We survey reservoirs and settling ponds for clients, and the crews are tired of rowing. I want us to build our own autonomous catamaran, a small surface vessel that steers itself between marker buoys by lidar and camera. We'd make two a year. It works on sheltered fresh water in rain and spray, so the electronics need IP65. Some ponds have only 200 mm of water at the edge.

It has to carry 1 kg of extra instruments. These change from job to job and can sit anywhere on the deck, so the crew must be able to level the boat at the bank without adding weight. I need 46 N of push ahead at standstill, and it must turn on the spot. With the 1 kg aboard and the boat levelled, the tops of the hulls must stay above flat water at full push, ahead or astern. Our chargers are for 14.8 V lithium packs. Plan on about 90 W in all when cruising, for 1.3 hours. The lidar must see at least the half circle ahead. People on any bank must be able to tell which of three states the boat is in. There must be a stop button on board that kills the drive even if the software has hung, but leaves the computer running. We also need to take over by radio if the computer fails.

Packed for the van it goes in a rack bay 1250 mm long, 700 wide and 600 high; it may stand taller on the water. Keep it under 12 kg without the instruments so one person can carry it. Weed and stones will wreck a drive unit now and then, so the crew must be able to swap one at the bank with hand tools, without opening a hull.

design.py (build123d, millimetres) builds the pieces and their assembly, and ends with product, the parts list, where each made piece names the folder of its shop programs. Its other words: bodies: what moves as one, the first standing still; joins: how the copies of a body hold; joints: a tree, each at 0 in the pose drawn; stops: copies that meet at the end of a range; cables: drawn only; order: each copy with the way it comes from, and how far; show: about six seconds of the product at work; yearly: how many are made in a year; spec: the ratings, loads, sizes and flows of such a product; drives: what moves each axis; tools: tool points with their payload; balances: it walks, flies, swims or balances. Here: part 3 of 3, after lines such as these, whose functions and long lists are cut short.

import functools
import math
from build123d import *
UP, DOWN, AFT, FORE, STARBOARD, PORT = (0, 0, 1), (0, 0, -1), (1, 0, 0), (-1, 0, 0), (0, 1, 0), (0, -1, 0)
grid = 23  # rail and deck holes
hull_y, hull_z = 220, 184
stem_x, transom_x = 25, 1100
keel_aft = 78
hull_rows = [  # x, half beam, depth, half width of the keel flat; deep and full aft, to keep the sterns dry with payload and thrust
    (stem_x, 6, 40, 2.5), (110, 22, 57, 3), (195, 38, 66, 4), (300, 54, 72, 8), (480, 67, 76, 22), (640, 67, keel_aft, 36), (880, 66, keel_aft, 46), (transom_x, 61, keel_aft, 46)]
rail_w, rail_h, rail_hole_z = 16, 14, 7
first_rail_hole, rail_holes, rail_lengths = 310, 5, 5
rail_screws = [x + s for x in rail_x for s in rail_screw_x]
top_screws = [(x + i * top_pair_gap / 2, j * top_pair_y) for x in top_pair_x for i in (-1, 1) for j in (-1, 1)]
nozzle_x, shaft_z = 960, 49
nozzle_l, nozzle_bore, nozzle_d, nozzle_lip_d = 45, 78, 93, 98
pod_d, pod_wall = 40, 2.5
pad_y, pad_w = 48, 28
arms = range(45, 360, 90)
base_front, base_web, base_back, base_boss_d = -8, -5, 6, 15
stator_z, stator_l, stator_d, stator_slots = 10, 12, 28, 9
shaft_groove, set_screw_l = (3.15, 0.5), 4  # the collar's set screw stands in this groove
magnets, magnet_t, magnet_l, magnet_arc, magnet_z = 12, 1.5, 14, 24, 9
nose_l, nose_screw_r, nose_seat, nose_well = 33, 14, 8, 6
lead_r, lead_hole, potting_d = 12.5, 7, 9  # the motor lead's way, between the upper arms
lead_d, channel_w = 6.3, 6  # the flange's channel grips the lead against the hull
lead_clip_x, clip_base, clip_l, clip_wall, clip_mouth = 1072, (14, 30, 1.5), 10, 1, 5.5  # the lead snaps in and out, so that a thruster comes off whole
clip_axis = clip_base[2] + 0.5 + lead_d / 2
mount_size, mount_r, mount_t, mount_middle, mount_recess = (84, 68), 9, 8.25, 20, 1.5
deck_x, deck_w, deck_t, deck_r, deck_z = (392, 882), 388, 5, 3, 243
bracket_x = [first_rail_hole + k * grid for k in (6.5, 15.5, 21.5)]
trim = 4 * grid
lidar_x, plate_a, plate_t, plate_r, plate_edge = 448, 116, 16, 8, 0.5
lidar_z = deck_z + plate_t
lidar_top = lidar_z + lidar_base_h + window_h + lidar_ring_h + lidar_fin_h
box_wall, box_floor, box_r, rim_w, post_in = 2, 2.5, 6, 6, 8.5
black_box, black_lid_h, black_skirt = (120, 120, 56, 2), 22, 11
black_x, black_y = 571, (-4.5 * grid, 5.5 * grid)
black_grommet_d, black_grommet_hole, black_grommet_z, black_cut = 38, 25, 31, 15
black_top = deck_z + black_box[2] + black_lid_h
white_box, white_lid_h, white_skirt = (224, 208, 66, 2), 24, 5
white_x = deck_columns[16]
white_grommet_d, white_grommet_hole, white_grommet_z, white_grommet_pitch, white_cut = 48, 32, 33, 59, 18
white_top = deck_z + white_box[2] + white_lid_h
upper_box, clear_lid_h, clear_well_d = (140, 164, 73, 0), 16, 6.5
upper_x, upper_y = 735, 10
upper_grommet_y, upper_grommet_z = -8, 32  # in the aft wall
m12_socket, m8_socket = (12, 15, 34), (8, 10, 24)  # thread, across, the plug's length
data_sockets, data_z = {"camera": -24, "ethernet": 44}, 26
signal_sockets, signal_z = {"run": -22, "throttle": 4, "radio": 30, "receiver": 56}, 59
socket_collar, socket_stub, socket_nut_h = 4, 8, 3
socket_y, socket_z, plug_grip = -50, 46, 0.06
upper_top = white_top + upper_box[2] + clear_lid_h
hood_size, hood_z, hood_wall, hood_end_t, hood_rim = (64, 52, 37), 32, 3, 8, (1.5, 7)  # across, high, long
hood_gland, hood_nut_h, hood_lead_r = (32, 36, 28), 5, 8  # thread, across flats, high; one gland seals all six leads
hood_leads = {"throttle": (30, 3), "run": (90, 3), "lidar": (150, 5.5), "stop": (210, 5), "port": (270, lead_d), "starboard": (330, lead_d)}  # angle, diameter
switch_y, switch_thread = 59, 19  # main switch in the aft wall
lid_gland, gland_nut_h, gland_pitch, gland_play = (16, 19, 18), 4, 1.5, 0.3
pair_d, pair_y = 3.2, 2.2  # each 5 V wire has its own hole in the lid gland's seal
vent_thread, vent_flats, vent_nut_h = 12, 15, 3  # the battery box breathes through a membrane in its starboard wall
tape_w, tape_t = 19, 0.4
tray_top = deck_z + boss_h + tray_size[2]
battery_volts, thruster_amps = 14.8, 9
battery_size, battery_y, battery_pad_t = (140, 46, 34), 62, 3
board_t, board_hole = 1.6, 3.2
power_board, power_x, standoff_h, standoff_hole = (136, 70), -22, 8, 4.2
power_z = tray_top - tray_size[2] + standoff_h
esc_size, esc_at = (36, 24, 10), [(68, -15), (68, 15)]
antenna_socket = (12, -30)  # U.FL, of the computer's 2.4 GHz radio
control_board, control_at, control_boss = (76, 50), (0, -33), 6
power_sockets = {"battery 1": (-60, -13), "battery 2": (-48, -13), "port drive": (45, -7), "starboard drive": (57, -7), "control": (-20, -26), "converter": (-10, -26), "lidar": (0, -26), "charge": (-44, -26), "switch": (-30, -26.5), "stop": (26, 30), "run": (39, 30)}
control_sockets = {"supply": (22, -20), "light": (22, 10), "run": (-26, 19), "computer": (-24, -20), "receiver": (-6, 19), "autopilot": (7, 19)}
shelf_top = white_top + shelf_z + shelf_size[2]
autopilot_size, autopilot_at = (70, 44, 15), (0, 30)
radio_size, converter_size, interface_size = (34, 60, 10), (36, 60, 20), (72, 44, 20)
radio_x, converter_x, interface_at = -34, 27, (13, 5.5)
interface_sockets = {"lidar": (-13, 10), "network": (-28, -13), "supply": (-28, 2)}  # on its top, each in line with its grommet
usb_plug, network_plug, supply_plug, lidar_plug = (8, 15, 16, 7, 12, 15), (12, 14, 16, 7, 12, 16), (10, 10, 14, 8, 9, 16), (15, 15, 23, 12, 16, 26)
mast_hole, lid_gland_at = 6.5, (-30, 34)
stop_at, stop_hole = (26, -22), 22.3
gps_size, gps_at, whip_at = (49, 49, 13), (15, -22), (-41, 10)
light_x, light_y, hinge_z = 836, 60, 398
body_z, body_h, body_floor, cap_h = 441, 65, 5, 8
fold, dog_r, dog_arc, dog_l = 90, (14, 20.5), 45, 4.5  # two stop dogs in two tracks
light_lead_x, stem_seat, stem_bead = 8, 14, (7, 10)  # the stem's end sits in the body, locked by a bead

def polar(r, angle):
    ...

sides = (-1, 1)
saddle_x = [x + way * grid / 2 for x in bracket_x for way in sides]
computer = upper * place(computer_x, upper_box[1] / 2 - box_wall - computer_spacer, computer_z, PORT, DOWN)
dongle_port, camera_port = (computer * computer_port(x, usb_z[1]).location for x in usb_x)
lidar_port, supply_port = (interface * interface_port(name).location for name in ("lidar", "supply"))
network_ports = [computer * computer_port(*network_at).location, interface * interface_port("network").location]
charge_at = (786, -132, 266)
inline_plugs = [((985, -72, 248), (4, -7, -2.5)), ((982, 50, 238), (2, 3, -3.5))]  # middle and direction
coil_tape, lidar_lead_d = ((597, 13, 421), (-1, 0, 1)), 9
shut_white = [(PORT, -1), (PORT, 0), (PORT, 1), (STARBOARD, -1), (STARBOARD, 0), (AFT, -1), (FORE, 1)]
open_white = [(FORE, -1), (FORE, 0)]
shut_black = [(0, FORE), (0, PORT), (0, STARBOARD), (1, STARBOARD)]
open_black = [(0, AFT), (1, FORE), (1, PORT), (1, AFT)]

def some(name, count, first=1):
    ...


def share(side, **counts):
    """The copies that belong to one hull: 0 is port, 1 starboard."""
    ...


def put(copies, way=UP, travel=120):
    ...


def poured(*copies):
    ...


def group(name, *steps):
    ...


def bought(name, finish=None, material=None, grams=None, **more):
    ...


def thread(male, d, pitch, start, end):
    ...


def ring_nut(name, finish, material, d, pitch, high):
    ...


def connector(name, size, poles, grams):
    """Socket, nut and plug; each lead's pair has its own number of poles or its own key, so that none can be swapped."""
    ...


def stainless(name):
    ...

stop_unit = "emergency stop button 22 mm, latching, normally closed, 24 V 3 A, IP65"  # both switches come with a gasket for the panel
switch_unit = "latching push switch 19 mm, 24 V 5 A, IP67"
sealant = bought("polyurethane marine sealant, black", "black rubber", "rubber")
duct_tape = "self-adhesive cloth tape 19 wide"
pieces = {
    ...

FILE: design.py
    "Autopilot": bought("autopilot with gyros, compass, satellite receiver, and inputs for radio control, battery monitor and safety switch, 5 V 2 W", "#202022 plastic", grams=38),
    "Radio": bought("telemetry radio module, 5 V 2 W", "#1d6b3a plastic", grams=18),
    "Converter": bought("potted DC-DC converter, 14.8 V to 5 V 5 A", "aluminium", grams=55),
    "Lidar interface": bought("lidar interface module, 14.8 V, with M12, RJ45 and barrel sockets", "#2b2b2e plastic", grams=60,
                              threads=[thread(True, m12_socket[0], 1, *[(*interface_sockets["lidar"], interface_size[2] + z) for z in (0, 6)])]),
    "Lidar plug": bought("angled M12 cable plug with coupling nut, 8 poles", "black plastic", grams=12, threads=[thread(False, m12_socket[0], 1, (0, 0, 0), (0, 0, 6.5))]),
    "Supply plug": bought("angled barrel plug 5.5 x 2.1, 24 V 5 A", "black plastic", grams=4),
    "USB plug": bought("low-profile angled USB-A plug", "black plastic", grams=4), "Network plug": bought("low-profile angled RJ45 plug with latch", "grey plastic", "PC", 4),
    "Receiver": bought("radio-control receiver in a clear splash-proof case, signal at 3.3 V, supply 5 V 0.3 W", "clear", grams=35),
    "Mast antenna": bought("folding whip antenna 868 MHz with M6 bulkhead stub and O-ring, IP65", "black plastic", grams=28, threads=[thread(True, 6, 1, (0, 0, 0), (0, 0, -8))]),
    "Whip antenna": bought("adhesive-base whip antenna 2.4 GHz, IP65", "black plastic", grams=14),
    "Satellite antenna": bought("active satellite antenna, adhesive base, 3.3 V, IP65", "black plastic", grams=45),
    "Network dongle": bought("short USB wireless network dongle, 5 V 1 W", "black plastic", grams=3),
    "Stop switch": bought(stop_unit, "black plastic", grams=26, threads=[thread(True, 22, 1, (0, 0, 0), (0, 0, -14))]), "Stop button": bought(stop_unit, "red plastic", grams=9),
    "Stop ring": ring_nut("ring nut", "black plastic", "PA6", 22, 1, 6),
    "Main switch": bought(switch_unit, "stainless steel", grams=18, threads=[thread(True, switch_thread, 1, (0, 0, 0), (0, 0, -16))]), "Main button": bought(switch_unit, "stainless steel", grams=2),
    "Switch nut": ring_nut("panel nut", "stainless steel", "stainless steel 316", switch_thread, 1, 3),
    "Inline plug": bought("keyed three-pole inline plug and socket, IP68, 20 A", "black plastic", grams=22),
    "Charging plug": bought("capped charging plug, 16.8 V 5 A, IP67", "black plastic", grams=5),
    **connector("Power", m12_socket, "4 T-coded 12 A", 10), **connector("Control", m12_socket, "4 L-coded 16 A", 10),  # each pair of wires enters its plug in a glue-lined sleeve
    **connector("Data", m12_socket, "4 or 5", 10), **connector("Signal", m8_socket, "3, 4, 5 or 6", 4),
    "Hood gland": bought("cable gland M32 x 1.5, nylon, with sealing ring and a six-hole insert for 3 to 6.3 mm, IP68", "black plastic", "PA6", threads=[thread(True, hood_gland[0], gland_pitch, (0, 0, 0), (0, 0, -9))]),
    "Lid gland": bought("cable gland M16 x 1.5, nylon, with sealing ring and a two-hole insert for 3.2 mm, IP68", "black plastic", "PA6", threads=[thread(True, lid_gland[0], gland_pitch, (0, 0, 0), (0, 0, -8))]),
    "Vent": bought("membrane vent M12 x 1.5 with O-ring, IP67", "grey plastic", "PA6", threads=[thread(True, vent_thread, gland_pitch, (0, 0, 0), (0, 0, -5.5))]),
    **{name: ring_nut("gland lock nut", "black plastic", "PA6", d, gland_pitch, high) for name, d, high in (("Hood gland nut", hood_gland[0], hood_nut_h), ("Gland nut", lid_gland[0], gland_nut_h), ("Vent nut", vent_thread, vent_nut_h))},
    "White grommet": bought("stepped membrane grommet for a 32 hole", "#dcdfec rubber", "TPE"), "White entry": bought("stepped membrane grommet for a 32 hole, tip cut off", "#dcdfec rubber", "TPE"),
    "Black grommet": bought("stepped membrane grommet for a 25 hole", "black rubber", "TPE"), "Black entry": bought("stepped membrane grommet for a 25 hole, tip cut off", "black rubber", "TPE"),
    **{f"{box} seal": bought(f"closed-cell EPDM sponge cord 3 x {length}, joined into a ring", "black rubber", "foam") for box, length in (("Black", 445), ("White", 830), ("Upper", 555))},
    "Black entry sealant": sealant, "White entry sealant": sealant,  # seals the leads in and takes their pull
    "Lead potting": bought("polyurethane potting compound", "black rubber", "rubber"),  # closes the jacket's end and the joints to the coils
    "Lead clip": bought("open snap-in cable clip for 6 mm, for bonding", "black plastic", "ASA"),
    **dict.fromkeys(("Sealing washer", "Box washer", "Mount washer"), stainless("bonded sealing washer M4, 4.1 x 7.2 x 1")), "Sink washer": stainless("bonded sealing washer M2.5, 2.6 x 5.6 x 1"),
    **{name: bought(duct_tape, finish, "fabric") for name, finish in (("Lid tape", "#4a4a50 plastic"), ("Antenna tape", "#77777d plastic"), ("Hood tape", "#18181a plastic"),
                                                                      ("Deck tape", "#2c2c30 plastic"), ("Coil tape", "#77777d plastic"))},
    "Deck seam": bought("polyurethane marine sealant, white", "white rubber", "rubber"),
    "Lid patch": bought("sealing tape, wrapped over the antenna foot", "#c9b5a2 rubber", "foam", 8),
    "Cable tie": bought("cable tie 3 x 100, nylon", "black plastic", "PA6", 0.4),
    "Deck nut": bought("knurled brass nut M4, 7 x 6", "brass", "brass C360", threads=[thread(False, 4, 0.7, (0, 0, 0), (0, 0, 6))]),
    "Rail screw": bought("countersunk thread-forming screw 3 x 14, A4", "stainless steel", "stainless steel 316", threads=[thread(True, 3, -1.3, (0, 0, -1.5), (0, 0, -14))]),
    **{name: bought(size) for size, names in {"INSERT M3x4": ["Nose insert"], "INSERT M3x6": ["Tail insert", "Lid insert", "Tray insert", "Post insert"], "INSERT M4x6": ["Keel insert", "Top insert"], "STANDOFF M3x8": ["Standoff"]}.items() for name in names},
    **{name: stainless(size) for size, names in {
        "ISO4762 M2.5x6": ["Computer screw"], "ISO4762 M2.5x10": ["Sink screw"], "ISO4762 M3x8": ["Lidar screw"], "ISO4762 M3x12": ["Nose screw", "Tail screw", "Clear lid screw"],
        "ISO4762 M4x20": ["Deck bolt"], "ISO4762 M4x25": ["Spigot bolt"], "ISO4762 M4x30": ["Saddle bolt", "Plate bolt"], "ISO7380 M3x8": ["Board screw", "Propeller screw", "Tray screw", "Shelf screw", "Top screw"],
        "ISO7380 M4x12": ["Upper box screw"], "ISO7380 M4x16": ["Foot screw", "Mount screw", "Box screw"], "ISO10642 M3x12": ["Lid screw"],
        f"ISO4026 M3x{set_screw_l}": ["Set screw"], "ISO4032 M3": ["Top nut"], "TAPPING 2.9x9.5": ["Arm screw", "Control screw"], "ISO4035 M6": ["Mast nut"], "ISO10511 M4": ["Spigot nut", "Saddle nut", "Lock nut"],
        "ISO7089 M4": ["Plate washer", "Deck washer"], "ISO2338 3x8": ["Dowel"], "ISO4762 M5x30": ["Hinge bolt"], "ISO7089 M5": ["Hinge washer"], "ISO7040 M5": ["Hinge nut"]}.items() for name in names},
}
for name, piece in pieces.items():
    if "folder" in piece:
        piece["folder"] = piece["folder"] or name.lower().replace(" ", "_")

side_names, propellers = ("port", "starboard"), ("Left propeller-1", "Right propeller-1")
bracket_names = [["Bracket-1", "Blue bracket-1", "Bracket-2"], ["Bracket-3", "Blue bracket-2", "Bracket-4"]]
bolt_out = 360 * 25 / 0.7  # after 25 mm a saddle bolt has left the rail
bodies, joints, drives, joins, hull_order = {"hulls": [], "bridge": []}, [], [], [], []
bolts = [f"{side} bolt {n + 1}" for side in side_names for n in range(len(saddle_x))]
# The trim is set from hole to hole until the boat floats level with its load. No stop ends it: with the bolts out the bridge only rests on the rails, and the leads' slack bounds the range
joints.append({"name": "deck trim", "type": "slide", "on": "hulls", "moves": "bridge", "at": [bracket_x[1], 0, hull_z + rail_hole_z], "axis": list(AFT), "range": [-trim, trim],
               "after": dict.fromkeys(bolts, bolt_out), "lifts_off": True, "holds_by": ["Saddle bolt-1", "Rail-2"]})
for k, (side, way) in enumerate(zip(side_names, sides)):
    one = lambda name: f"{name}-{k + 1}"
    bodies["hulls"] += share(k, Hull_shell=1, Hull_core=1, Keel_block=1, Keel_insert=4, Hull_backing=1, Hull_top=1, Deck_seam=1, Deflector=1, Rail=rail_lengths, Rail_end=1, Rail_nose=1,
                                   Rail_screw=len(rail_screws), Top_screw=len(top_screws), Top_nut=len(top_screws), Cable_tie=1, Lead_clip=1, Mount_gasket=1, Mount_washer=4, Mount_screw=4, Nozzle=1, Tail_cone=1, Tail_insert=2, Tail_screw=2, Stator_base=1,
                                   Arm_screw=4, Bearing_tube=1, Bush=2, Stator_core=1, Stator_coils=1, Lead_potting=1, Nose_cone=1, Nose_insert=2, Nose_screw=2)
    bodies[f"{side} rotor"] = [propellers[k], *share(k, Shaft=1, Collar=1, Set_screw=1, Rotor_base=1, Rotor_ring=1, Magnet_cage=1, Magnet=magnets, Propeller_screw=2)]
    for name, copy, x in zip(bolts[k * len(saddle_x):], share(k, Saddle_bolt=len(saddle_x)), saddle_x):
        bodies[name] = [copy]
        joints.append({"name": name, "type": "screw", "on": "bridge", "moves": name, "at": [x, way * hull_y, hull_z + rail_hole_z], "axis": [0, way, 0], "pitch": 0.7, "range": [0, bolt_out], "comes_out": True})
    joints.append({"name": f"{side} propeller", "type": "hinge", "on": "hulls", "moves": f"{side} rotor", "at": [nozzle_x + stator_z, way * hull_y, shaft_z], "axis": list(AFT)})
    drives.append({"joint": f"{side} propeller", "by": [one("Stator base"), one("Rotor ring")], "rated": 0.26, "peak": 0.35, "speed": 21600})  # 3600 rpm and 0.17 N m give 23 N ahead
    joins += [[one(a), one(b), how] for a, b, how in (
        ("Keel block", "Hull shell", "glue"), ("Hull core", "Hull shell", "glue"), ("Hull core", "Keel block", "glue"), ("Hull backing", "Hull core", "glue"), ("Hull backing", "Hull shell", "glue"), ("Hull top", "Hull backing", "glue"),
        ("Deck seam", "Hull backing", "glue"), ("Deflector", "Hull top", "glue"), ("Rail nose", "Hull top", "glue"), ("Cable tie", "Rail end", "tie"), ("Lead clip", "Hull shell", "glue"),
        ("Bearing tube", "Stator base", "press"), ("Stator core", "Bearing tube", "glue"), ("Lead potting", "Stator base", "glue"), ("Magnet cage", "Rotor base", "glue"), ("Shaft", "Rotor base", "press"), ("Rotor ring", "Rotor base", "press"))]
    joins += [[copy, one(host), how] for host, how, counts in (
        ("Keel block", "press", dict(Keel_insert=4)), ("Nozzle", "press", dict(Tail_insert=2)), ("Stator base", "press", dict(Nose_insert=2)), ("Bearing tube", "press", dict(Bush=2)), ("Rotor ring", "glue", dict(Magnet=magnets)),
        ("Hull top", "glue", dict(Rail=rail_lengths, Rail_end=1))) for copy in share(k, **counts)]
    joins += [[copy, bracket_names[k][n // 2], "glue"] for n, copy in enumerate(share(k, Saddle_nut=len(saddle_x)))]
    rails, bushes, arm_screws = [*share(k, Rail=rail_lengths), one("Rail end")], share(k, Bush=2), share(k, Arm_screw=4)
    hull_order += [
        group(f"{side} rotor", one("Rotor base"), put(one("Shaft"), FORE, 20), put(one("Rotor ring"), FORE, 60), put(one("Magnet cage"), FORE, 50), put(share(k, Magnet=magnets), FORE, 50)),
        group(f"{side} motor", one("Stator base"), put(one("Bearing tube"), AFT, 30), put([bushes[0], *share(k, Nose_insert=2)], FORE, 20),
              put([one("Stator core"), one("Stator coils")], AFT, 30), put(bushes[1], AFT, 20), poured(one("Lead potting")),  # the aft bush follows the stator, whose flat does not pass its flange
              put(f"@{side} rotor", AFT, 60), put(one("Collar"), FORE, 20), put(one("Set screw"), STARBOARD, 50), put(one("Nose cone"), FORE, 30), put(share(k, Nose_screw=2), FORE, 40)),
        group(f"{side} thruster", one("Nozzle"), put(share(k, Tail_insert=2), AFT, 20), put(f"@{side} motor", FORE, 60),
              *[put(copy, (0, *polar(1, angle)), 20) for copy, angle in zip(arm_screws, arms)], put(one("Mount gasket"), UP, 20)),
        group(f"{side} keel", one("Keel block"), put(share(k, Keel_insert=4), DOWN, 20)),
        group(f"{side} top", one("Hull backing"), put(one("Hull top"), UP, 20), put(share(k, Top_screw=len(top_screws)), UP, 20), put(share(k, Top_nut=len(top_screws)), DOWN, 20),
              put(rails[::2], UP, 30), put([one("Rail nose"), *rails[1::2]], UP, 30), put(share(k, Rail_screw=len(rail_screws)), DOWN, 30)),
        group(f"{side} hull", one("Hull shell"), put(f"@{side} keel"), put(one("Hull core")), put(f"@{side} top", UP, 30), poured(one("Deck seam")), put(one("Deflector"), UP, 30),
              put(one("Lead clip"), DOWN, 12), put(f"@{side} thruster", DOWN, 40), put(share(k, Mount_washer=4), DOWN, 110), put(share(k, Mount_screw=4), DOWN, 110),
              put(propellers[k], AFT, 40), put(share(k, Propeller_screw=2), AFT, 20), put(one("Tail cone"), AFT, 20), put(share(k, Tail_screw=2), AFT, 20),
              {"put": [one("Cable tie")], "in_place": "tied"}),
    ]

bodies["lidar turret"] = ["Lidar turret-1"]
bodies["light"] = ["Light knuckle-1", "Hinge bolt-1", "Hinge washer-1", "Hinge nut-1", "Light body-1", "LED board-1", "Green lens-1", "Amber lens-1", "Red lens-1", *some("Tier divider", 2), "Light cap-1"]
joints += [
    {"name": "lidar", "type": "hinge", "on": "bridge", "moves": "lidar turret", "at": [lidar_x, 0, lidar_z + 24], "axis": list(UP)},
    {"name": "light fold", "type": "hinge", "on": "bridge", "moves": "light", "at": [light_x, light_y, hinge_z], "axis": list(FORE), "range": [0, fold], "holds_by": ["Friction washer-1", "Light knuckle-1"]},
]
drives.append({"joint": "lidar", "by": ["Lidar stator-1", "Lidar turret-1"], "rated": 0.01, "peak": 0.03, "speed": 7200})

box_names = ["Black box-1", "Black box-2", "White box-1", "Upper box-1"]
black_grommets, black_entries = some("Black grommet", len(shut_black)), some("Black entry", len(open_black) + 1)
white_grommets = list(zip(some("White grommet", len(shut_white)) + some("White entry", len(open_white)), shut_white + open_white))
black_fittings = list(zip(black_grommets + black_entries, shut_black + open_black))
joins += [[copy, box_names[n // 4], "press"] for n, copy in enumerate(some("Lid insert", 16))]
joins += [[copy, box_names[k], "snap"] for copy, (k, _) in black_fittings] + [[copy, "White box-1", "snap"] for copy, _ in white_grommets] + [[black_entries[-1], "Upper box-1", "snap"]]
joins += [[copy, "White box-1", "press"] for copy in some("Tray insert", 4)] + [[copy, "Lid frame-1", "press"] for copy in some("Top insert", 8)] + [[copy, "Upper box-1", "press"] for copy in some("Post insert", 4)]
sealants = some("Black entry sealant", len(black_entries)) + some("White entry sealant", len(open_white))
joins += [[copy, copy.replace(" sealant", ""), "glue"] for copy in sealants]
joins += [["Outlet hood-1", "White box-1", "glue"], ["Lid frame-1", "White lid-1", "glue"]]
joins += [["Supply plug-1", "Lidar interface-1", "press"],
          *[[copy, "Computer-1", "press"] for copy in ("USB plug-1", "Network dongle-1")]]  # held by their sprung contacts
joins += [["Network plug-1", "Computer-1", "snap"], ["Network plug-2", "Lidar interface-1", "snap"]]
joins += [[copy, "Tray-1", "press"] for copy in some("Standoff", 4)] + [[copy, "Lidar plate-1", "press"] for copy in some("Dowel", 2)]  # the standoffs are self-clinching
joins += [[f"{a}-{n}", host.format(n), how] for n in (1, 2) for a, host, how in (
    ("Speed controller", "Tray-1", "glue"), ("Battery pad", "Tray-1", "glue"), ("Battery strap", "Tray-1", "glue"), ("Battery strap", "Battery-{}", "tie"))]
joins += [[f"{a}-1", f"{b}-1", "glue"] for a, b in (
    ("Camera pad", "Lidar cap"), ("Camera", "Camera pad"), ("Radio", "Black box"), ("Converter", "Black box"), ("Lid patch", "Radio lid"), ("Receiver", "Stop lid"),
    ("Autopilot", "Shelf"), ("Satellite antenna", "Clear lid"), ("Whip antenna", "Clear lid"),
    ("Thermal pad", "Computer"), ("Lid tape", "Radio lid"), ("Antenna tape", "Satellite antenna"), ("Hood tape", "Outlet hood"), ("Deck tape", "Deck"))]
joins += [["Lidar interface-1", "Black box-2", "glue"]]

lidar_parts = ["Lidar base-1", "Lidar stator-1", *some("Lidar bearing", 2), "Lidar turret-1", "Lidar window-1", "Lidar cap-1"]
order = [
    *hull_order,
    *[group(f"frame {n + 1}", f"Cross member-{n + 1}", put(bracket_names[0][n], PORT, 40), put(bracket_names[1][n], STARBOARD, 40), put(some("Spigot bolt", 2, 2 * n + 1), FORE, 50), put(some("Spigot nut", 2, 2 * n + 1), AFT, 30),
            put(some("Saddle nut", 2, 2 * n + 1), STARBOARD, 12), put(some("Saddle nut", 2, 2 * n + 7), PORT, 12)) for n in range(3)],
    group("lidar", "Lidar plate-1", put(some("Dowel", 2), UP, 20), put(lidar_parts, UP, 20), put(some("Lidar screw", 4), DOWN, 30), put("Camera pad-1", UP, 20), put("Camera-1", UP, 20)),
    *[group(f"{side} box", box_names[k], put(some("Lid insert", 4, 4 * k + 1), UP, 20),
            *[put(copy, way, 20) for copy, (n, way) in black_fittings if n == k], put(f"Black seal-{k + 1}", UP, 20)) for k, side in enumerate(side_names)],
    group("radio lid", "Radio lid-1", put(["Mast antenna-1", "Lid gland-1"], UP, 20), put(["Mast nut-1", "Gland nut-1"], DOWN, 30)),
    group("stop lid", "Stop lid-1", put(["Stop switch-1", "Stop button-1"], UP, 50), put("Stop ring-1", DOWN, 50), put("Receiver-1", UP, 50)),
    group("hood", "Outlet hood-1", put("Hood gland nut-1", FORE, 40), put("Hood gland-1", AFT, 30), put("Hood tape-1", PORT, 10)),
    group("white box", "White box-1", put(some("Lid insert", 4, 9) + some("Tray insert", 4), UP, 80), put("Vent-1", STARBOARD, 20), put("Vent nut-1", PORT, 20),
          *[put(copy, way, 20) for copy, (way, _) in white_grommets], put("@hood", AFT, 30), put(["Main switch-1", "Main button-1"], AFT, 40), put("Switch nut-1", FORE, 35), put("White seal-1", UP, 20)),
    group("tray", "Tray-1", put(some("Standoff", 4), DOWN, 20), put(["Power board-1", *some("Speed controller", 2), *some("Battery pad", 2)], UP, 30), put(some("Board screw", 4), UP, 20),
          put(some("Battery", 2), UP, 30), {"put": some("Battery strap", 2), "in_place": "tied"}),
    group("upper box", "Upper box-1", put(some("Lid insert", 4, 13) + some("Post insert", 4), UP, 80), put(["Power socket-1", *some("Data socket", 2), *some("Signal socket", 4)], FORE, 20),
          put(["Power socket nut-1", *some("Data socket nut", 2), *some("Signal socket nut", 4)], AFT, 20), put([black_entries[-1], "Control socket-1"], AFT, 20), put("Control socket nut-1", FORE, 20), put("Upper seal-1", UP, 20)),
    group("computer", "Computer-1", put(["Thermal pad-1", *some("Computer spacer", 4)], STARBOARD, 20), put(some("Computer screw", 4), PORT, 20)),
    group("heat sink", "Heat sink-1", put("Sink gasket-1", PORT, 20)),
    group("lid frame", "Lid frame-1", put(some("Top insert", 8), UP, 20)),
    group("white lid", "White lid-1", put("@lid frame", DOWN, 40), put(["Light foot-1", "Friction washer-1", *[copy for copy in bodies["light"] if not copy.startswith("Hinge")]], UP, 20),
          put("Hinge nut-1", FORE, 20), put("Hinge washer-1", AFT, 20), put("Hinge bolt-1", AFT, 50), put(some("Foot screw", 4), UP, 100),
          put("@upper box", FORE, 200), put(some("Sealing washer", 4), UP, 100), put(some("Upper box screw", 4), UP, 100),
          {"put": ["@computer"], "path": [[0, -11, 0], [0, 0, 90]]}, put("@heat sink", STARBOARD, 30), put(some("Sink washer", 4), STARBOARD, 30), put(some("Sink screw", 4), STARBOARD, 40),
          {"put": ["USB plug-1", "Network dongle-1", "Network plug-1"], "path": [[14, 0, 0], [0, -20, 0], [-20, 0, 0], [0, 0, 90]]},
          put(some("Shelf post", 4), UP, 90), put("Shelf-1", UP, 40), put([*some("Shelf screw", 4), "Control board-1", "Autopilot-1"], UP, 40), put(some("Control screw", 4), UP, 40), put("Clear lid-1", UP, 260),
          put([*some("Clear lid screw", 4), "Satellite antenna-1", "Whip antenna-1"], UP, 340), put("Antenna tape-1", UP, 20)),
    {"put": ["Deck-1"]},
    put([f"@frame {n + 1}" for n in range(3)], DOWN, 30), put(some("Deck bolt", 12), DOWN, 70), put(some("Deck nut", 12), UP, 20),
    put(["@lidar", "@port box", "@starboard box", "@white box"], UP, 160), put(some("Plate washer", 4) + some("Box washer", 8), UP, 160),
    put(some("Plate bolt", 4) + some("Box screw", 8), UP, 180), put(some("Deck washer", 12), DOWN, 70), put(some("Lock nut", 12), DOWN, 70), put("@tray", UP, 160), put(some("Tray screw", 4), UP, 180),
    put(["Radio-1", "Converter-1", "Lidar interface-1"], UP, 160), put("Lidar plug-1", UP, 60), put(["Network plug-2", "Supply plug-1"], UP, 60),
    put(["@radio lid", "@stop lid", "@white lid"], UP, 160), put(some("Lid screw", 12), UP, 380),
    {"put": ["Lid patch-1"], "in_place": "wound"}, {"put": ["Lid tape-1", "Deck tape-1", "Coil tape-1"], "in_place": "wound"}, poured(*sealants),
    put(["Power plug-1", *some("Data plug", 2), *some("Signal plug", 4)], FORE, 12), put("Control plug-1", AFT, 12),
    put([*some("Inline plug", 2), "Charging plug-1"], UP, 450),
    put(["@port hull", "@starboard hull"], DOWN, 60), put(some("Saddle bolt", 6), PORT, 90), put(some("Saddle bolt", 6, 7), STARBOARD, 90),
]


def copies_in(steps):
    return [copy for step in steps for copy in (copies_in(step["steps"]) if "group" in step else step["put"]) if not copy.startswith("@")]


def in_nozzle(way, along):
    y, z = polar((nozzle_bore + pod_d) / 4, 22.5)
    return [nozzle_x + along, round(way * hull_y + y), round(shaft_z + z)]


bodies["bridge"] = [copy for copy in copies_in(order) if not any(copy in members for members in bodies.values())]


def lead(d, finish, *route):
    """A cable through points (x, y, z) or (x, y, z, direction); a body's name among them holds for the points that follow."""
    body, points = "bridge", []
    for item in route:
        if isinstance(item, str):
            body = item
        else:
            points.append((body, Vector(item[:3]), item[3:]))
    through = []
    for k, (body, point, way) in enumerate(points):
        steps = [(b[1] - a[1]).normalized() for a, b in zip(points, points[1:])][max(k - 1, 0):k + 1]
        heading = (Vector(way[0]) if way else sum(steps, Vector())).normalized()
        through.append([body, [round(v, 1) for v in point], [round(v, 3) for v in heading]])
    return {"d": d, "finish": finish, "through": through}


def on_power(socket, dy=0, way=UP):
    x, y = power_sockets[socket]
    return white_x + power_x + x, y + dy, power_z + board_t + 1, way


def on_control(socket, dx=0, way=DOWN):
    x, y = control_sockets[socket]
    return upper_x + control_at[0] + x + dx, upper_y + control_at[1] + y, shelf_top + control_boss + board_t + 1, way


def by_gland(name, way=AFT):
    """Through the white box's aft wall, the hood and its gland."""
    y, z = polar(hood_lead_r, hood_leads[name][0])
    return [(white_x + white_box[0] / 2 + along, y, deck_z + hood_z + z, way) for along in (6, hood_size[2] + hood_gland[2])][::way[0]]


def on_computer(x, y, z, way):
    return *(computer * Pos(x, y, z)).position, way


def at_boot(port, size, leaving=False):
    """Where a lead goes into, or leaves, the boot of the angled plug in that socket."""
    return *(port * Pos(size[5], 0, size[4])).position, tuple(Plane(port).x_dir * (1 if leaving else -1))


def at_socket(name, end, way):
    """The "plug" or the "inside" end of a connector in the upper box's forward wall."""
    size, y, z = (m12_socket, data_sockets[name], data_z) if name in data_sockets else (m8_socket, signal_sockets[name], signal_z)
    return upper_x - upper_box[0] / 2 + (socket_stub if end == "inside" else -socket_collar - size[2]), upper_y + y, white_top + z, way


def by_entry(x, y, z, outward, inward=False, dy=0, dz=0):
    """Through the grommet at that place on a wall, from inside to outside or, with inward, the other way."""
    heading = tuple(-v for v in outward) if inward else outward
    points = [(x + outward[0] * along + abs(outward[1]) * dy, y + outward[1] * along + abs(outward[0]) * dy, z + dz, heading) for along in (-2, 9)]
    return points[::-1] if inward else points


def beside(middle, way, along):
    return *(Vector(middle) + Vector(way).normalized() * along), way


def into_motor(way):
    """Forward through the clip and the flange's channel, and round into the nose cone."""
    y, high, low = way * hull_y, shaft_z + pad_y + mount_t - channel_w / 2, shaft_z + lead_r
    turn = nozzle_x + base_front - nose_l + 8
    clip = [(lead_clip_x + along, y, hull_z - keel_aft - clip_axis, FORE) for along in (12, -12)]
    return [*clip, (nozzle_x + mount_middle + mount_size[0] / 2, y, high, FORE), (turn, y, high, FORE), (turn - (high - low) / 2, y, (high + low) / 2, DOWN), (turn, y, low, AFT), (nozzle_x + stator_z - 3, y, low, AFT)]


entry_z = deck_z + black_grommet_z
white_port_entry = (white_x - white_box[0] / 2, -white_grommet_pitch, deck_z + white_grommet_z, FORE)
white_mid_entry = (white_port_entry[0], 0, *white_port_entry[2:])
radio_entry = (black_x + black_box[0] / 2, black_y[0], entry_z, AFT)
stop_fore_entry, stop_aft_entry = ((black_x + way * black_box[0] / 2, black_y[1], entry_z, (way, 0, 0)) for way in sides)
stop_side_entry = (black_x, black_y[1] - black_box[1] / 2, entry_z, PORT)
upper_aft_entry = (upper_x + upper_box[0] / 2, upper_y + upper_grommet_y, white_top + upper_grommet_z, AFT)
plug_y, plug_z, esc_z = upper_y + socket_y, white_top + socket_z, tray_top + esc_size[2] / 2
autopilot_x, autopilot_z = [upper_x + autopilot_at[0] + way * autopilot_size[0] / 2 for way in sides], shelf_top + autopilot_size[2] / 2
gland_x, gland_y = black_x + lid_gland_at[0], black_y[0] + lid_gland_at[1]
BLACK, GREY, RED = "#1b1c1f rubber", "#4c4e55 rubber", "#e8383f rubber"

# Supply rails
#   BUS   two 4S 5 Ah packs in parallel, each behind its own 30 A fuse, through the battery monitor's shunt: 14.8 V, 22 A at most, on XT60 sockets of the power board.
#   MOT+  BUS through a 25 A fuse and the 35 A stop relay, 18 A: two 30 A speed controllers on XT60, each with a three-core 1.5 mm2 lead to its thruster (9 A).
#   FED   BUS through a 7.5 A fuse: the charging lead (5 A) and the main switch.
#   CTL+  FED through the main switch, 2.5 A: lidar interface (1.1 A), converter (1 A), control board and stack light (0.3 A), and the stop loop (0.13 A).
#   5 V   from the converter, 5 A at most: radio, autopilot and computer, and from that camera and dongle.
#         The control board makes its own 5 V for the receiver, and from that 3.3 V for its chip: the level of the computer's, the autopilot's and the receiver's signals.
# The stop loop runs from CTL+ through a 1 A fuse and the stop button. Both ways to MOT+ hang behind it: the relay's coil, and the start switch with its 39 ohms, which bear a dead short.
# So the button and the main switch each cut every feed to the thrusters, whatever the controller does; with the button, computer and light stay on.
# The coil returns through a transistor that conducts only while MOT+ is up, and through the control board's transistor (run lead), which the receiver holds on.
# Once dropped, the relay stays out until the transmitter arms the boat anew: the control board reads that the loop is closed, charges the speed controllers by the start switch,
# and closes the relay when MOT+ has risen. The run lead reports the stop loop, MOT+ and the current; the control board adds the voltage,
# shows red on a stop, and passes loop, current, voltage and the receiver's signal straight on to the autopilot, which so idles the throttles on a stop even if the relay sticks,
# turns home on a low battery, and steers by hand without the computer. The telemetry radio (mast) ends at the autopilot too; the whip is the computer's 2.4 GHz link.
# The computer's pin header has its 5 V, the I2C and heartbeat lead to the control board, and the serial lead to the autopilot; camera and dongle have a USB socket each.
# The throttle lead commands both speed controllers; the motors have no brakes or encoders.
# The lidar lead carries power and data from the interface, which reaches the computer by Ethernet. The control board drives the three tiers by the light lead.
# Every lead from the white lid to the rest has a plug at the upper box; the leads to the black lids have a service loop inside.
# On each of the two boards, sockets that are wired differently differ in type, gender or number of poles. Their leads are drawn down to its pads, without their plugs
cables = [
    # Batteries and speed controllers
    *[lead(3.6, colour, (white_x - battery_size[0] / 2, way * battery_y + dy, 268, FORE), (680, way * 48 + dy, 297), (x, way * 22 + dy - 6, 308), on_power(socket, pole, DOWN))
      for way, socket, x in ((-1, "battery 1", 684), (1, "battery 2", 692)) for colour, dy, pole in ((BLACK, -3, 0), (RED, 3, 7.2))],
    *[lead(3, colour, on_power(socket, pole), (x, way * 8 + dy, 292), (828, way * 15 + dy, tray_top + esc_size[2], DOWN))
      for way, socket, x in ((-1, "port drive", 810), (1, "starboard drive", 816)) for colour, dy, pole in ((BLACK, -4, 0), (RED, 4, 7.2))],
    # Main switch
    *[lead(2.4, RED, on_power("switch", pole), (730, -24 + dy, 296), (790, 14 + dy, 303), (842, switch_y - 8 + dy, 302), (white_x + white_box[0] / 2 - 25, switch_y + dy, deck_z + white_grommet_z + 8.5, DOWN)) for dy, pole in ((2, 0), (-2, -4))],
    # Thruster leads, each with its inline plug; the spare length of the port one is looped along the rail
    lead(lead_d, BLACK, (856, -9, esc_z + 1, (1, 0.2, 0.2)), *by_gland("port"), (969, -14, 266), beside(*inline_plugs[0], -24)),
    lead(lead_d, BLACK, beside(*inline_plugs[0], 24), (1021, -124, 230), (1036, -172, 216), "hulls", (1027, -205, 206), (1000, -216.5, 204, FORE),
         (950, -222, 205), (893, -230, 209), "bridge", (782, -229, 238), (741, -203, 255), (719, -162, 270), (697, -136, 291), (664, -127, 313), (641, -138, 300), (650, -165, 274),
         (702, -201, 257), (760, -232, 238), "hulls", (893, -233, 204), (1000, -223.5, 204, AFT), (1034, -205, 204), (1047, -168, 200), (1054, -151, 174), (1063, -155, 130), (1089, -168, 103), (1106, -201, 100), *into_motor(-1)),
    lead(lead_d, BLACK, (856, 16, esc_z + 1, (1, -0.2, 0.3)), *by_gland("starboard"), beside(*inline_plugs[1], -24)),
    lead(lead_d, BLACK, beside(*inline_plugs[1], 24), (998, 84, 214), (961, 136, 206), (913, 171, 204),
         "hulls", (909, 203, 203), (940, 220, 202), (1000, 220, 203, AFT), (1073, 222, 207, AFT), (1098, 223, 196), (1106, 223, 165, DOWN), (1105, 220, 123, DOWN), *into_motor(1)),
    # Lidar supply, round the forward port corner of the deck
    lead(5.5, BLACK, on_power("lidar", -2), (776, -35, 284), (831, -15, 284), *by_gland("lidar"), (969, -24, 282), (956, -60, 282), (928, -88, 279), (880, -122, 270), (815, -138, 258), (733, -160, 255), (652, -178, 254), (571, -194, 249),
         (491, -208, 244), (420, -210, 239), (378, -182, 232), (358, -90, 236), (352, 20, 239), (378, 72, 248), (450, 115, 266), *by_entry(*stop_fore_entry, True, 3, -2), at_boot(supply_port, supply_plug)),
    # Stop loop
    lead(5, BLACK, on_power("stop"), (790, 29, 284), (827, 35, 282), (858, 2, 276), *by_gland("stop"), (969, -24, 274), (960, -58, 258), (954, -96, 247), (921, -150, 237), (872, -163, 249), (820, -148, 260), (734, -128, 297),
         (652, -112, 356), (611, -88, 385), (578, -45, 397), (580, 20, 382), (622, 78, 342), (671, 125, 308), (662, 130, 282), *by_entry(*stop_aft_entry, True, 0, 2),
         (610, 136, 278), (594, 162, 284), (560, 170, 288), (534, 148, 290), (550, 114, 298), (black_x + stop_at[0] - 9, black_y[1] + stop_at[1], 290, AFT)),
    # Lidar lead, its spare length coiled between the black boxes
    lead(lidar_lead_d, "#26272b rubber", (lidar_x + 56, 0, lidar_z + 16, AFT), (547, -12, 286), (546, -31, 319), (498, -35, 349), (481, -2, 366), (503, 32, 354), (555, 38, 310), (612, 32, 292), (638, 20, 325), (620, 13, 376),
         beside(*coil_tape, -tape_w / 2), beside(*coil_tape, tape_w / 2), (562, 10, 434), (541, 6, 402), (556, 0, 340), (570, -10, 285), (608, -6, 278), (630, 8, 320), (612, 26, 378), (570, 27, 403), (528, 28, 374), (513, 22, 330), (527, 5, 291), (556, 14, 275), (570, 41, 273),
         *by_entry(*stop_side_entry, True), at_boot(lidar_port, lidar_plug)),
    # Ethernet and camera
    lead(5, GREY, at_boot(network_ports[1], network_plug, True), *by_entry(*stop_fore_entry, False, -3, 2), (478, 112, 292), (482, 85, 340), (508, 62, 368), (571, 55, 377), at_socket("ethernet", "plug", AFT)),
    lead(5, GREY, at_socket("ethernet", "inside", AFT), (712, 50, 361), (764, 37, 350, AFT), at_boot(network_ports[0], network_plug)),
    lead(4.5, GREY, (lidar_x, -51, lidar_top + 17, PORT), (462, -70, 373), (539, -51, 344), (598, -24, 350), at_socket("camera", "plug", AFT)),
    lead(4.5, GREY, at_socket("camera", "inside", AFT), (708, -4, 363), (738, 25, 368), (766, 35, 368, AFT), at_boot(camera_port, usb_plug)),
    # Control supply, along the white lid to the aft plug
    *[lead(3.5, colour, on_power("control", pole), (712, -38 + dy / 2, 298), (688, -36 + dy, 293), *by_entry(*white_port_entry, False, dy, -2), (637, -91 + dy, 300), (651, -103 + dy, 308 + dy), (668, -114 + dy, 318 + dy), (724, -113 + dy, 320 + dy),
           (785, -108 + dy, 339 + dy), (861, -86, 354 + dy), (892 + dy, -63, 370), (878, -41 + dy, plug_z), (843, plug_y + dy, plug_z, FORE)) for colour, dy, pole in ((BLACK, -2, 0), (RED, 2, -5))],
    *[lead(1.8, colour, (797, plug_y + dy, plug_z, FORE), (783, -53 + dy, 378), (773, -55, 409), (762 + dy, -54, 410), on_control("supply", dx)) for colour, dy, dx in ((BLACK, -2, 2.5), (RED, 2, 0))],
    # Converter supply, and its 5 V output arching over the port black box to autopilot and computer
    *[lead(2.2, colour, on_power("converter", pole), (711, -37 + dy / 2, 299), (682, -56 + dy, 296), *by_entry(*white_port_entry, False, dy, 3), (636, -68 + dy, 297), (638, -86 + dy, 323), (647, -103 + dy, 308), (651, -103.5 + dy, 283),
           *by_entry(*radio_entry, True, dy, -2), (616, black_y[0] + dy, 262, (-1, 0, -0.8))) for colour, dy, pole in (("#2f6f9a rubber", -2, 0), (RED, 2, -5))],
    *[lead(pair_d, colour, (606 + dy, -126, deck_z + box_floor + converter_size[2], UP), (613 + dy, -129, 288), (610 + dy, -110, 304), (612 + dy, -78, 298), (596, -60 + dy, 284), (560, -60 + dy, 274), (542, -68 + dy, 290),
           (gland_x, gland_y + dy, 310, UP), (gland_x, gland_y + dy, black_top + lid_gland[2], UP), (x + 22, -63, 364), (x, -62, 398), (x + 15, -56 + dy, 428 - drop), (552, -48 + dy, 407 - drop / 3),
           (608, -44 + dy, 385), (627, plug_y + dy, plug_z, AFT)) for colour, dy, x, drop in ((BLACK, -pair_y, 503, 3), (RED, pair_y, 488, 0))],
    *[lead(1.8, colour, (673, plug_y + dy, plug_z, AFT), (700 - dy, -34, 370), (704 - dy, 15, 350), on_computer(24.5, -25 - dy, 10, STARBOARD)) for colour, dy in ((BLACK, -1.3), (RED, 1.3))],
    *[lead(1.5, colour, (673, plug_y + dy, plug_z - 2, AFT), (715, -34 + dy, 376), (770, 12 + dy, 376), (793 - dy, 24, 382), (789 - dy, 26, 395), (autopilot_x[1], 26 + dy, autopilot_z, FORE)) for colour, dy in ((BLACK, -1), (RED, 1))],
    # Radio: supply from the converter, serial pair and antenna coax
    *[lead(1.5, colour, *[(x, y, 252, FORE) for x in (black_x + converter_x - converter_size[0] / 2, black_x + radio_x + radio_size[0] / 2)]) for colour, y in ((BLACK, -123), (RED, -120))],
    *[lead(1.8, colour, (554, black_y[0] + dy, 252, (1, 0, 0.6)), (582, black_y[0] + dy, 274), *by_entry(*radio_entry, False, dy, 2.5), (650, -100 + dy, 288), (641, -84, 320 + dy), (640, -20, 336 + dy), (644, 24, 352 + dy),
           (626, 40 + dy, 382), at_socket("radio", "plug", AFT)) for colour, dy in (("#d9b93a rubber", -1), ("#2c8a6e rubber", 1))],
    lead(2.5, GREY, at_socket("radio", "inside", AFT), (autopilot_x[0], 44, autopilot_z, AFT)),

    lead(2, BLACK, (black_x, black_y[0], black_top - 8, DOWN), (582, -114, 299), (576, -142, 293), (542, -136, 289), (530, -110, 285), (548, -90, 283), (578, -96, 282), (586, -124, 279), (558, -136, 275), (539, -118, 272),
         (black_x + radio_x, black_y[0], deck_z + box_floor + radio_size[2], DOWN)),
    # Run lead and throttle lead, along the upper box's port side to the hood
    lead(3, BLACK, at_socket("run", "plug", FORE), (623, -26, 392), (636, -55, 389), (664, -82, 381), (734, -104, 367), (805, -112, 351), (872, -112, 328), (932, -68, 303), (962, -28, 298), (960, -4, 287), *by_gland("run", FORE),
         (849, 8, 297), (818, 22, 284), on_power("run", 0, DOWN)),
    lead(3, BLACK, at_socket("run", "inside", AFT), (694, -19, 407), (712, -11, 410), on_control("run", 6)),
    lead(3, BLACK, at_socket("throttle", "plug", FORE), (621, 3, 398), (619, -28, 398), (630, -62, 386), (664, -86, 371), (734, -106, 351), (805, -112, 335), (872, -114, 314), (938, -68, 295), (974, -28, 292), (973, 3, 283),
         *by_gland("throttle", FORE), (858, 12, 280), (846, 15, tray_top + esc_size[2], DOWN)),
    lead(3, BLACK, at_socket("throttle", "inside", AFT), (autopilot_x[0], 25, autopilot_z, AFT)),
    lead(1.8, BLACK, (842, 9, tray_top + esc_size[2], UP), (842, 0, 273), (842, -9, tray_top + esc_size[2], DOWN)),
    # Receiver lead
    lead(2.5, GREY, (613, 158, 350, AFT), (634, 138, 368), (630, 102, 386), (624, 76, 392), at_socket("receiver", "plug", AFT)),
    lead(2.5, GREY, at_socket("receiver", "inside", AFT), (690, 58, 402), (712, 30, 410), (728, 5, 409), on_control("receiver", 2.5)),
    # Between computer, control board and autopilot
    lead(2.5, GREY, on_computer(24.5, 0, 10, PORT), (724, 20, 343), (714, -40, 352), (710, -68, 392), (714, -54, 408), on_control("computer", 3)),
    lead(2.5, GREY, on_control("autopilot", 5, UP), (749, 11, 413), (751, 26, shelf_top + autopilot_size[2], DOWN)),
    lead(2.5, BLACK, on_computer(24.5, 10, 10, PORT), (737, 59, 354, UP), (737, 69, 380, UP), (737, 69, 402, UP), (737, 60, 411, PORT), (737, 51, shelf_top + autopilot_size[2], DOWN)),
    # Stack light lead, its spare length coiled on the white lid
    lead(3.2, BLACK, "light", (light_x + light_lead_x, light_y, body_z + stem_seat + body_floor, DOWN), (light_x + light_lead_x, light_y, body_z, DOWN), (857, 60, 427, AFT),
         "bridge", (880, 58, 422), (897, 45, 408), (872, 18, 388), (835, -15, 360), (830, -50, 342), (860, -62, 339), (876, -30, 340), (850, 0, 344), (820, -25, 348), (838, -58, 350), (872, -40, 353), (862, -2, 360), (832, 6, 364),
         *by_entry(*upper_aft_entry, True, 0, 4), (794.5, 0, 374), (796, -12, 405), (764, -16, 413), on_control("light", 3.7)),
    # Antenna coaxes
    lead(2.8, BLACK, (upper_x + gps_at[0] + gps_size[0] / 2, upper_y + gps_at[1], upper_top + 5, AFT), (806, -16, 426), (846, -26, 404), (850, -12, 374), *by_entry(*upper_aft_entry, True, -4, 1), (791, 4, 374), (798, 26, 390), (789, 38, 397),
         (autopilot_x[1], 38, autopilot_z, FORE)),
    lead(2.8, GREY, (upper_x + whip_at[0], upper_y + whip_at[1] + 21, upper_top + 2, (0, 1, 0.3)), (706, 58, 438), (751, 36, 444), (800, 12, 438), (824, -28, 433), (811, -78, 408), (734, -85, 392), (666, -82, 399), (635, -20, 411), (648, 50, 424),
         (668, 108, 412), (760, 118, 392), (808, 106, 372), (850, 104, 365), (876, 60, 365), (852, 10, 365), *by_entry(*upper_aft_entry, True, 4, 1), (770, 14, 364), (712, 36, 355), on_computer(*antenna_socket, 3.5, STARBOARD)),
    # Charging lead
    lead(7, "#2f3035 rubber", on_power("charge", -2), (698, -18, 286), (687, -11, 290), *by_entry(*white_mid_entry, False), (625, -10, 288), (630, -38, 323), (648, -84, 332), (660, -124, 306), (713, -132, 273), (758, -140, 273), (*charge_at, AFT)),
]


product = {
    "name": "Autonomous catamaran surface vessel",
    "yearly": 2,
    "pieces": pieces, "bodies": bodies, "joins": joins, "joints": joints, "drives": drives, "cables": cables, "order": order,
    "stops": [{"joint": "light fold", "at": angle, "between": ["Light knuckle-1", "Light foot-1"]} for angle in (0, fold)],
    "balances": True,
    "tools": [{"on": "Deck-1", "at": [bracket_x[1], 0, deck_z], "payload_kg": 1}],
    "show": [
        {"move": {"light fold": 60, **dict.fromkeys(bolts, bolt_out)}, "seconds": 0.7}, {"move": {"deck trim": -2 * grid}, "seconds": 0.5},
        {"move": {"deck trim": 0}, "seconds": 0.5}, {"move": {"light fold": 0, **dict.fromkeys(bolts, 0)}, "seconds": 0.7}, {"light": True, "seconds": 0.3},
        {"move": {"port propeller": 1440, "starboard propeller": -1440, "lidar": 1080}, "seconds": 2.2, "steady": True},
        {"move": {"port propeller": 720, "starboard propeller": -2160, "lidar": 1800}, "seconds": 1.4, "steady": True},
    ],
    "spec": {"size": [transom_x, 2 * (hull_y + max(row[1] for row in hull_rows)), None], "grams": 8000,
             "volts": battery_volts, "watts": 90, "run_hours": 1.3,  # cruising, on 80% of 148 Wh
             "loads": [{"on": f"Stator base-{k}", "newtons": 23, "way": list(FORE)} for k in (1, 2)],
             "flows": [{"of": "water", "bar": 0.05, "in": in_nozzle(way, 1), "out": in_nozzle(way, nozzle_l - 1), "bore": 10} for way in sides]},
}
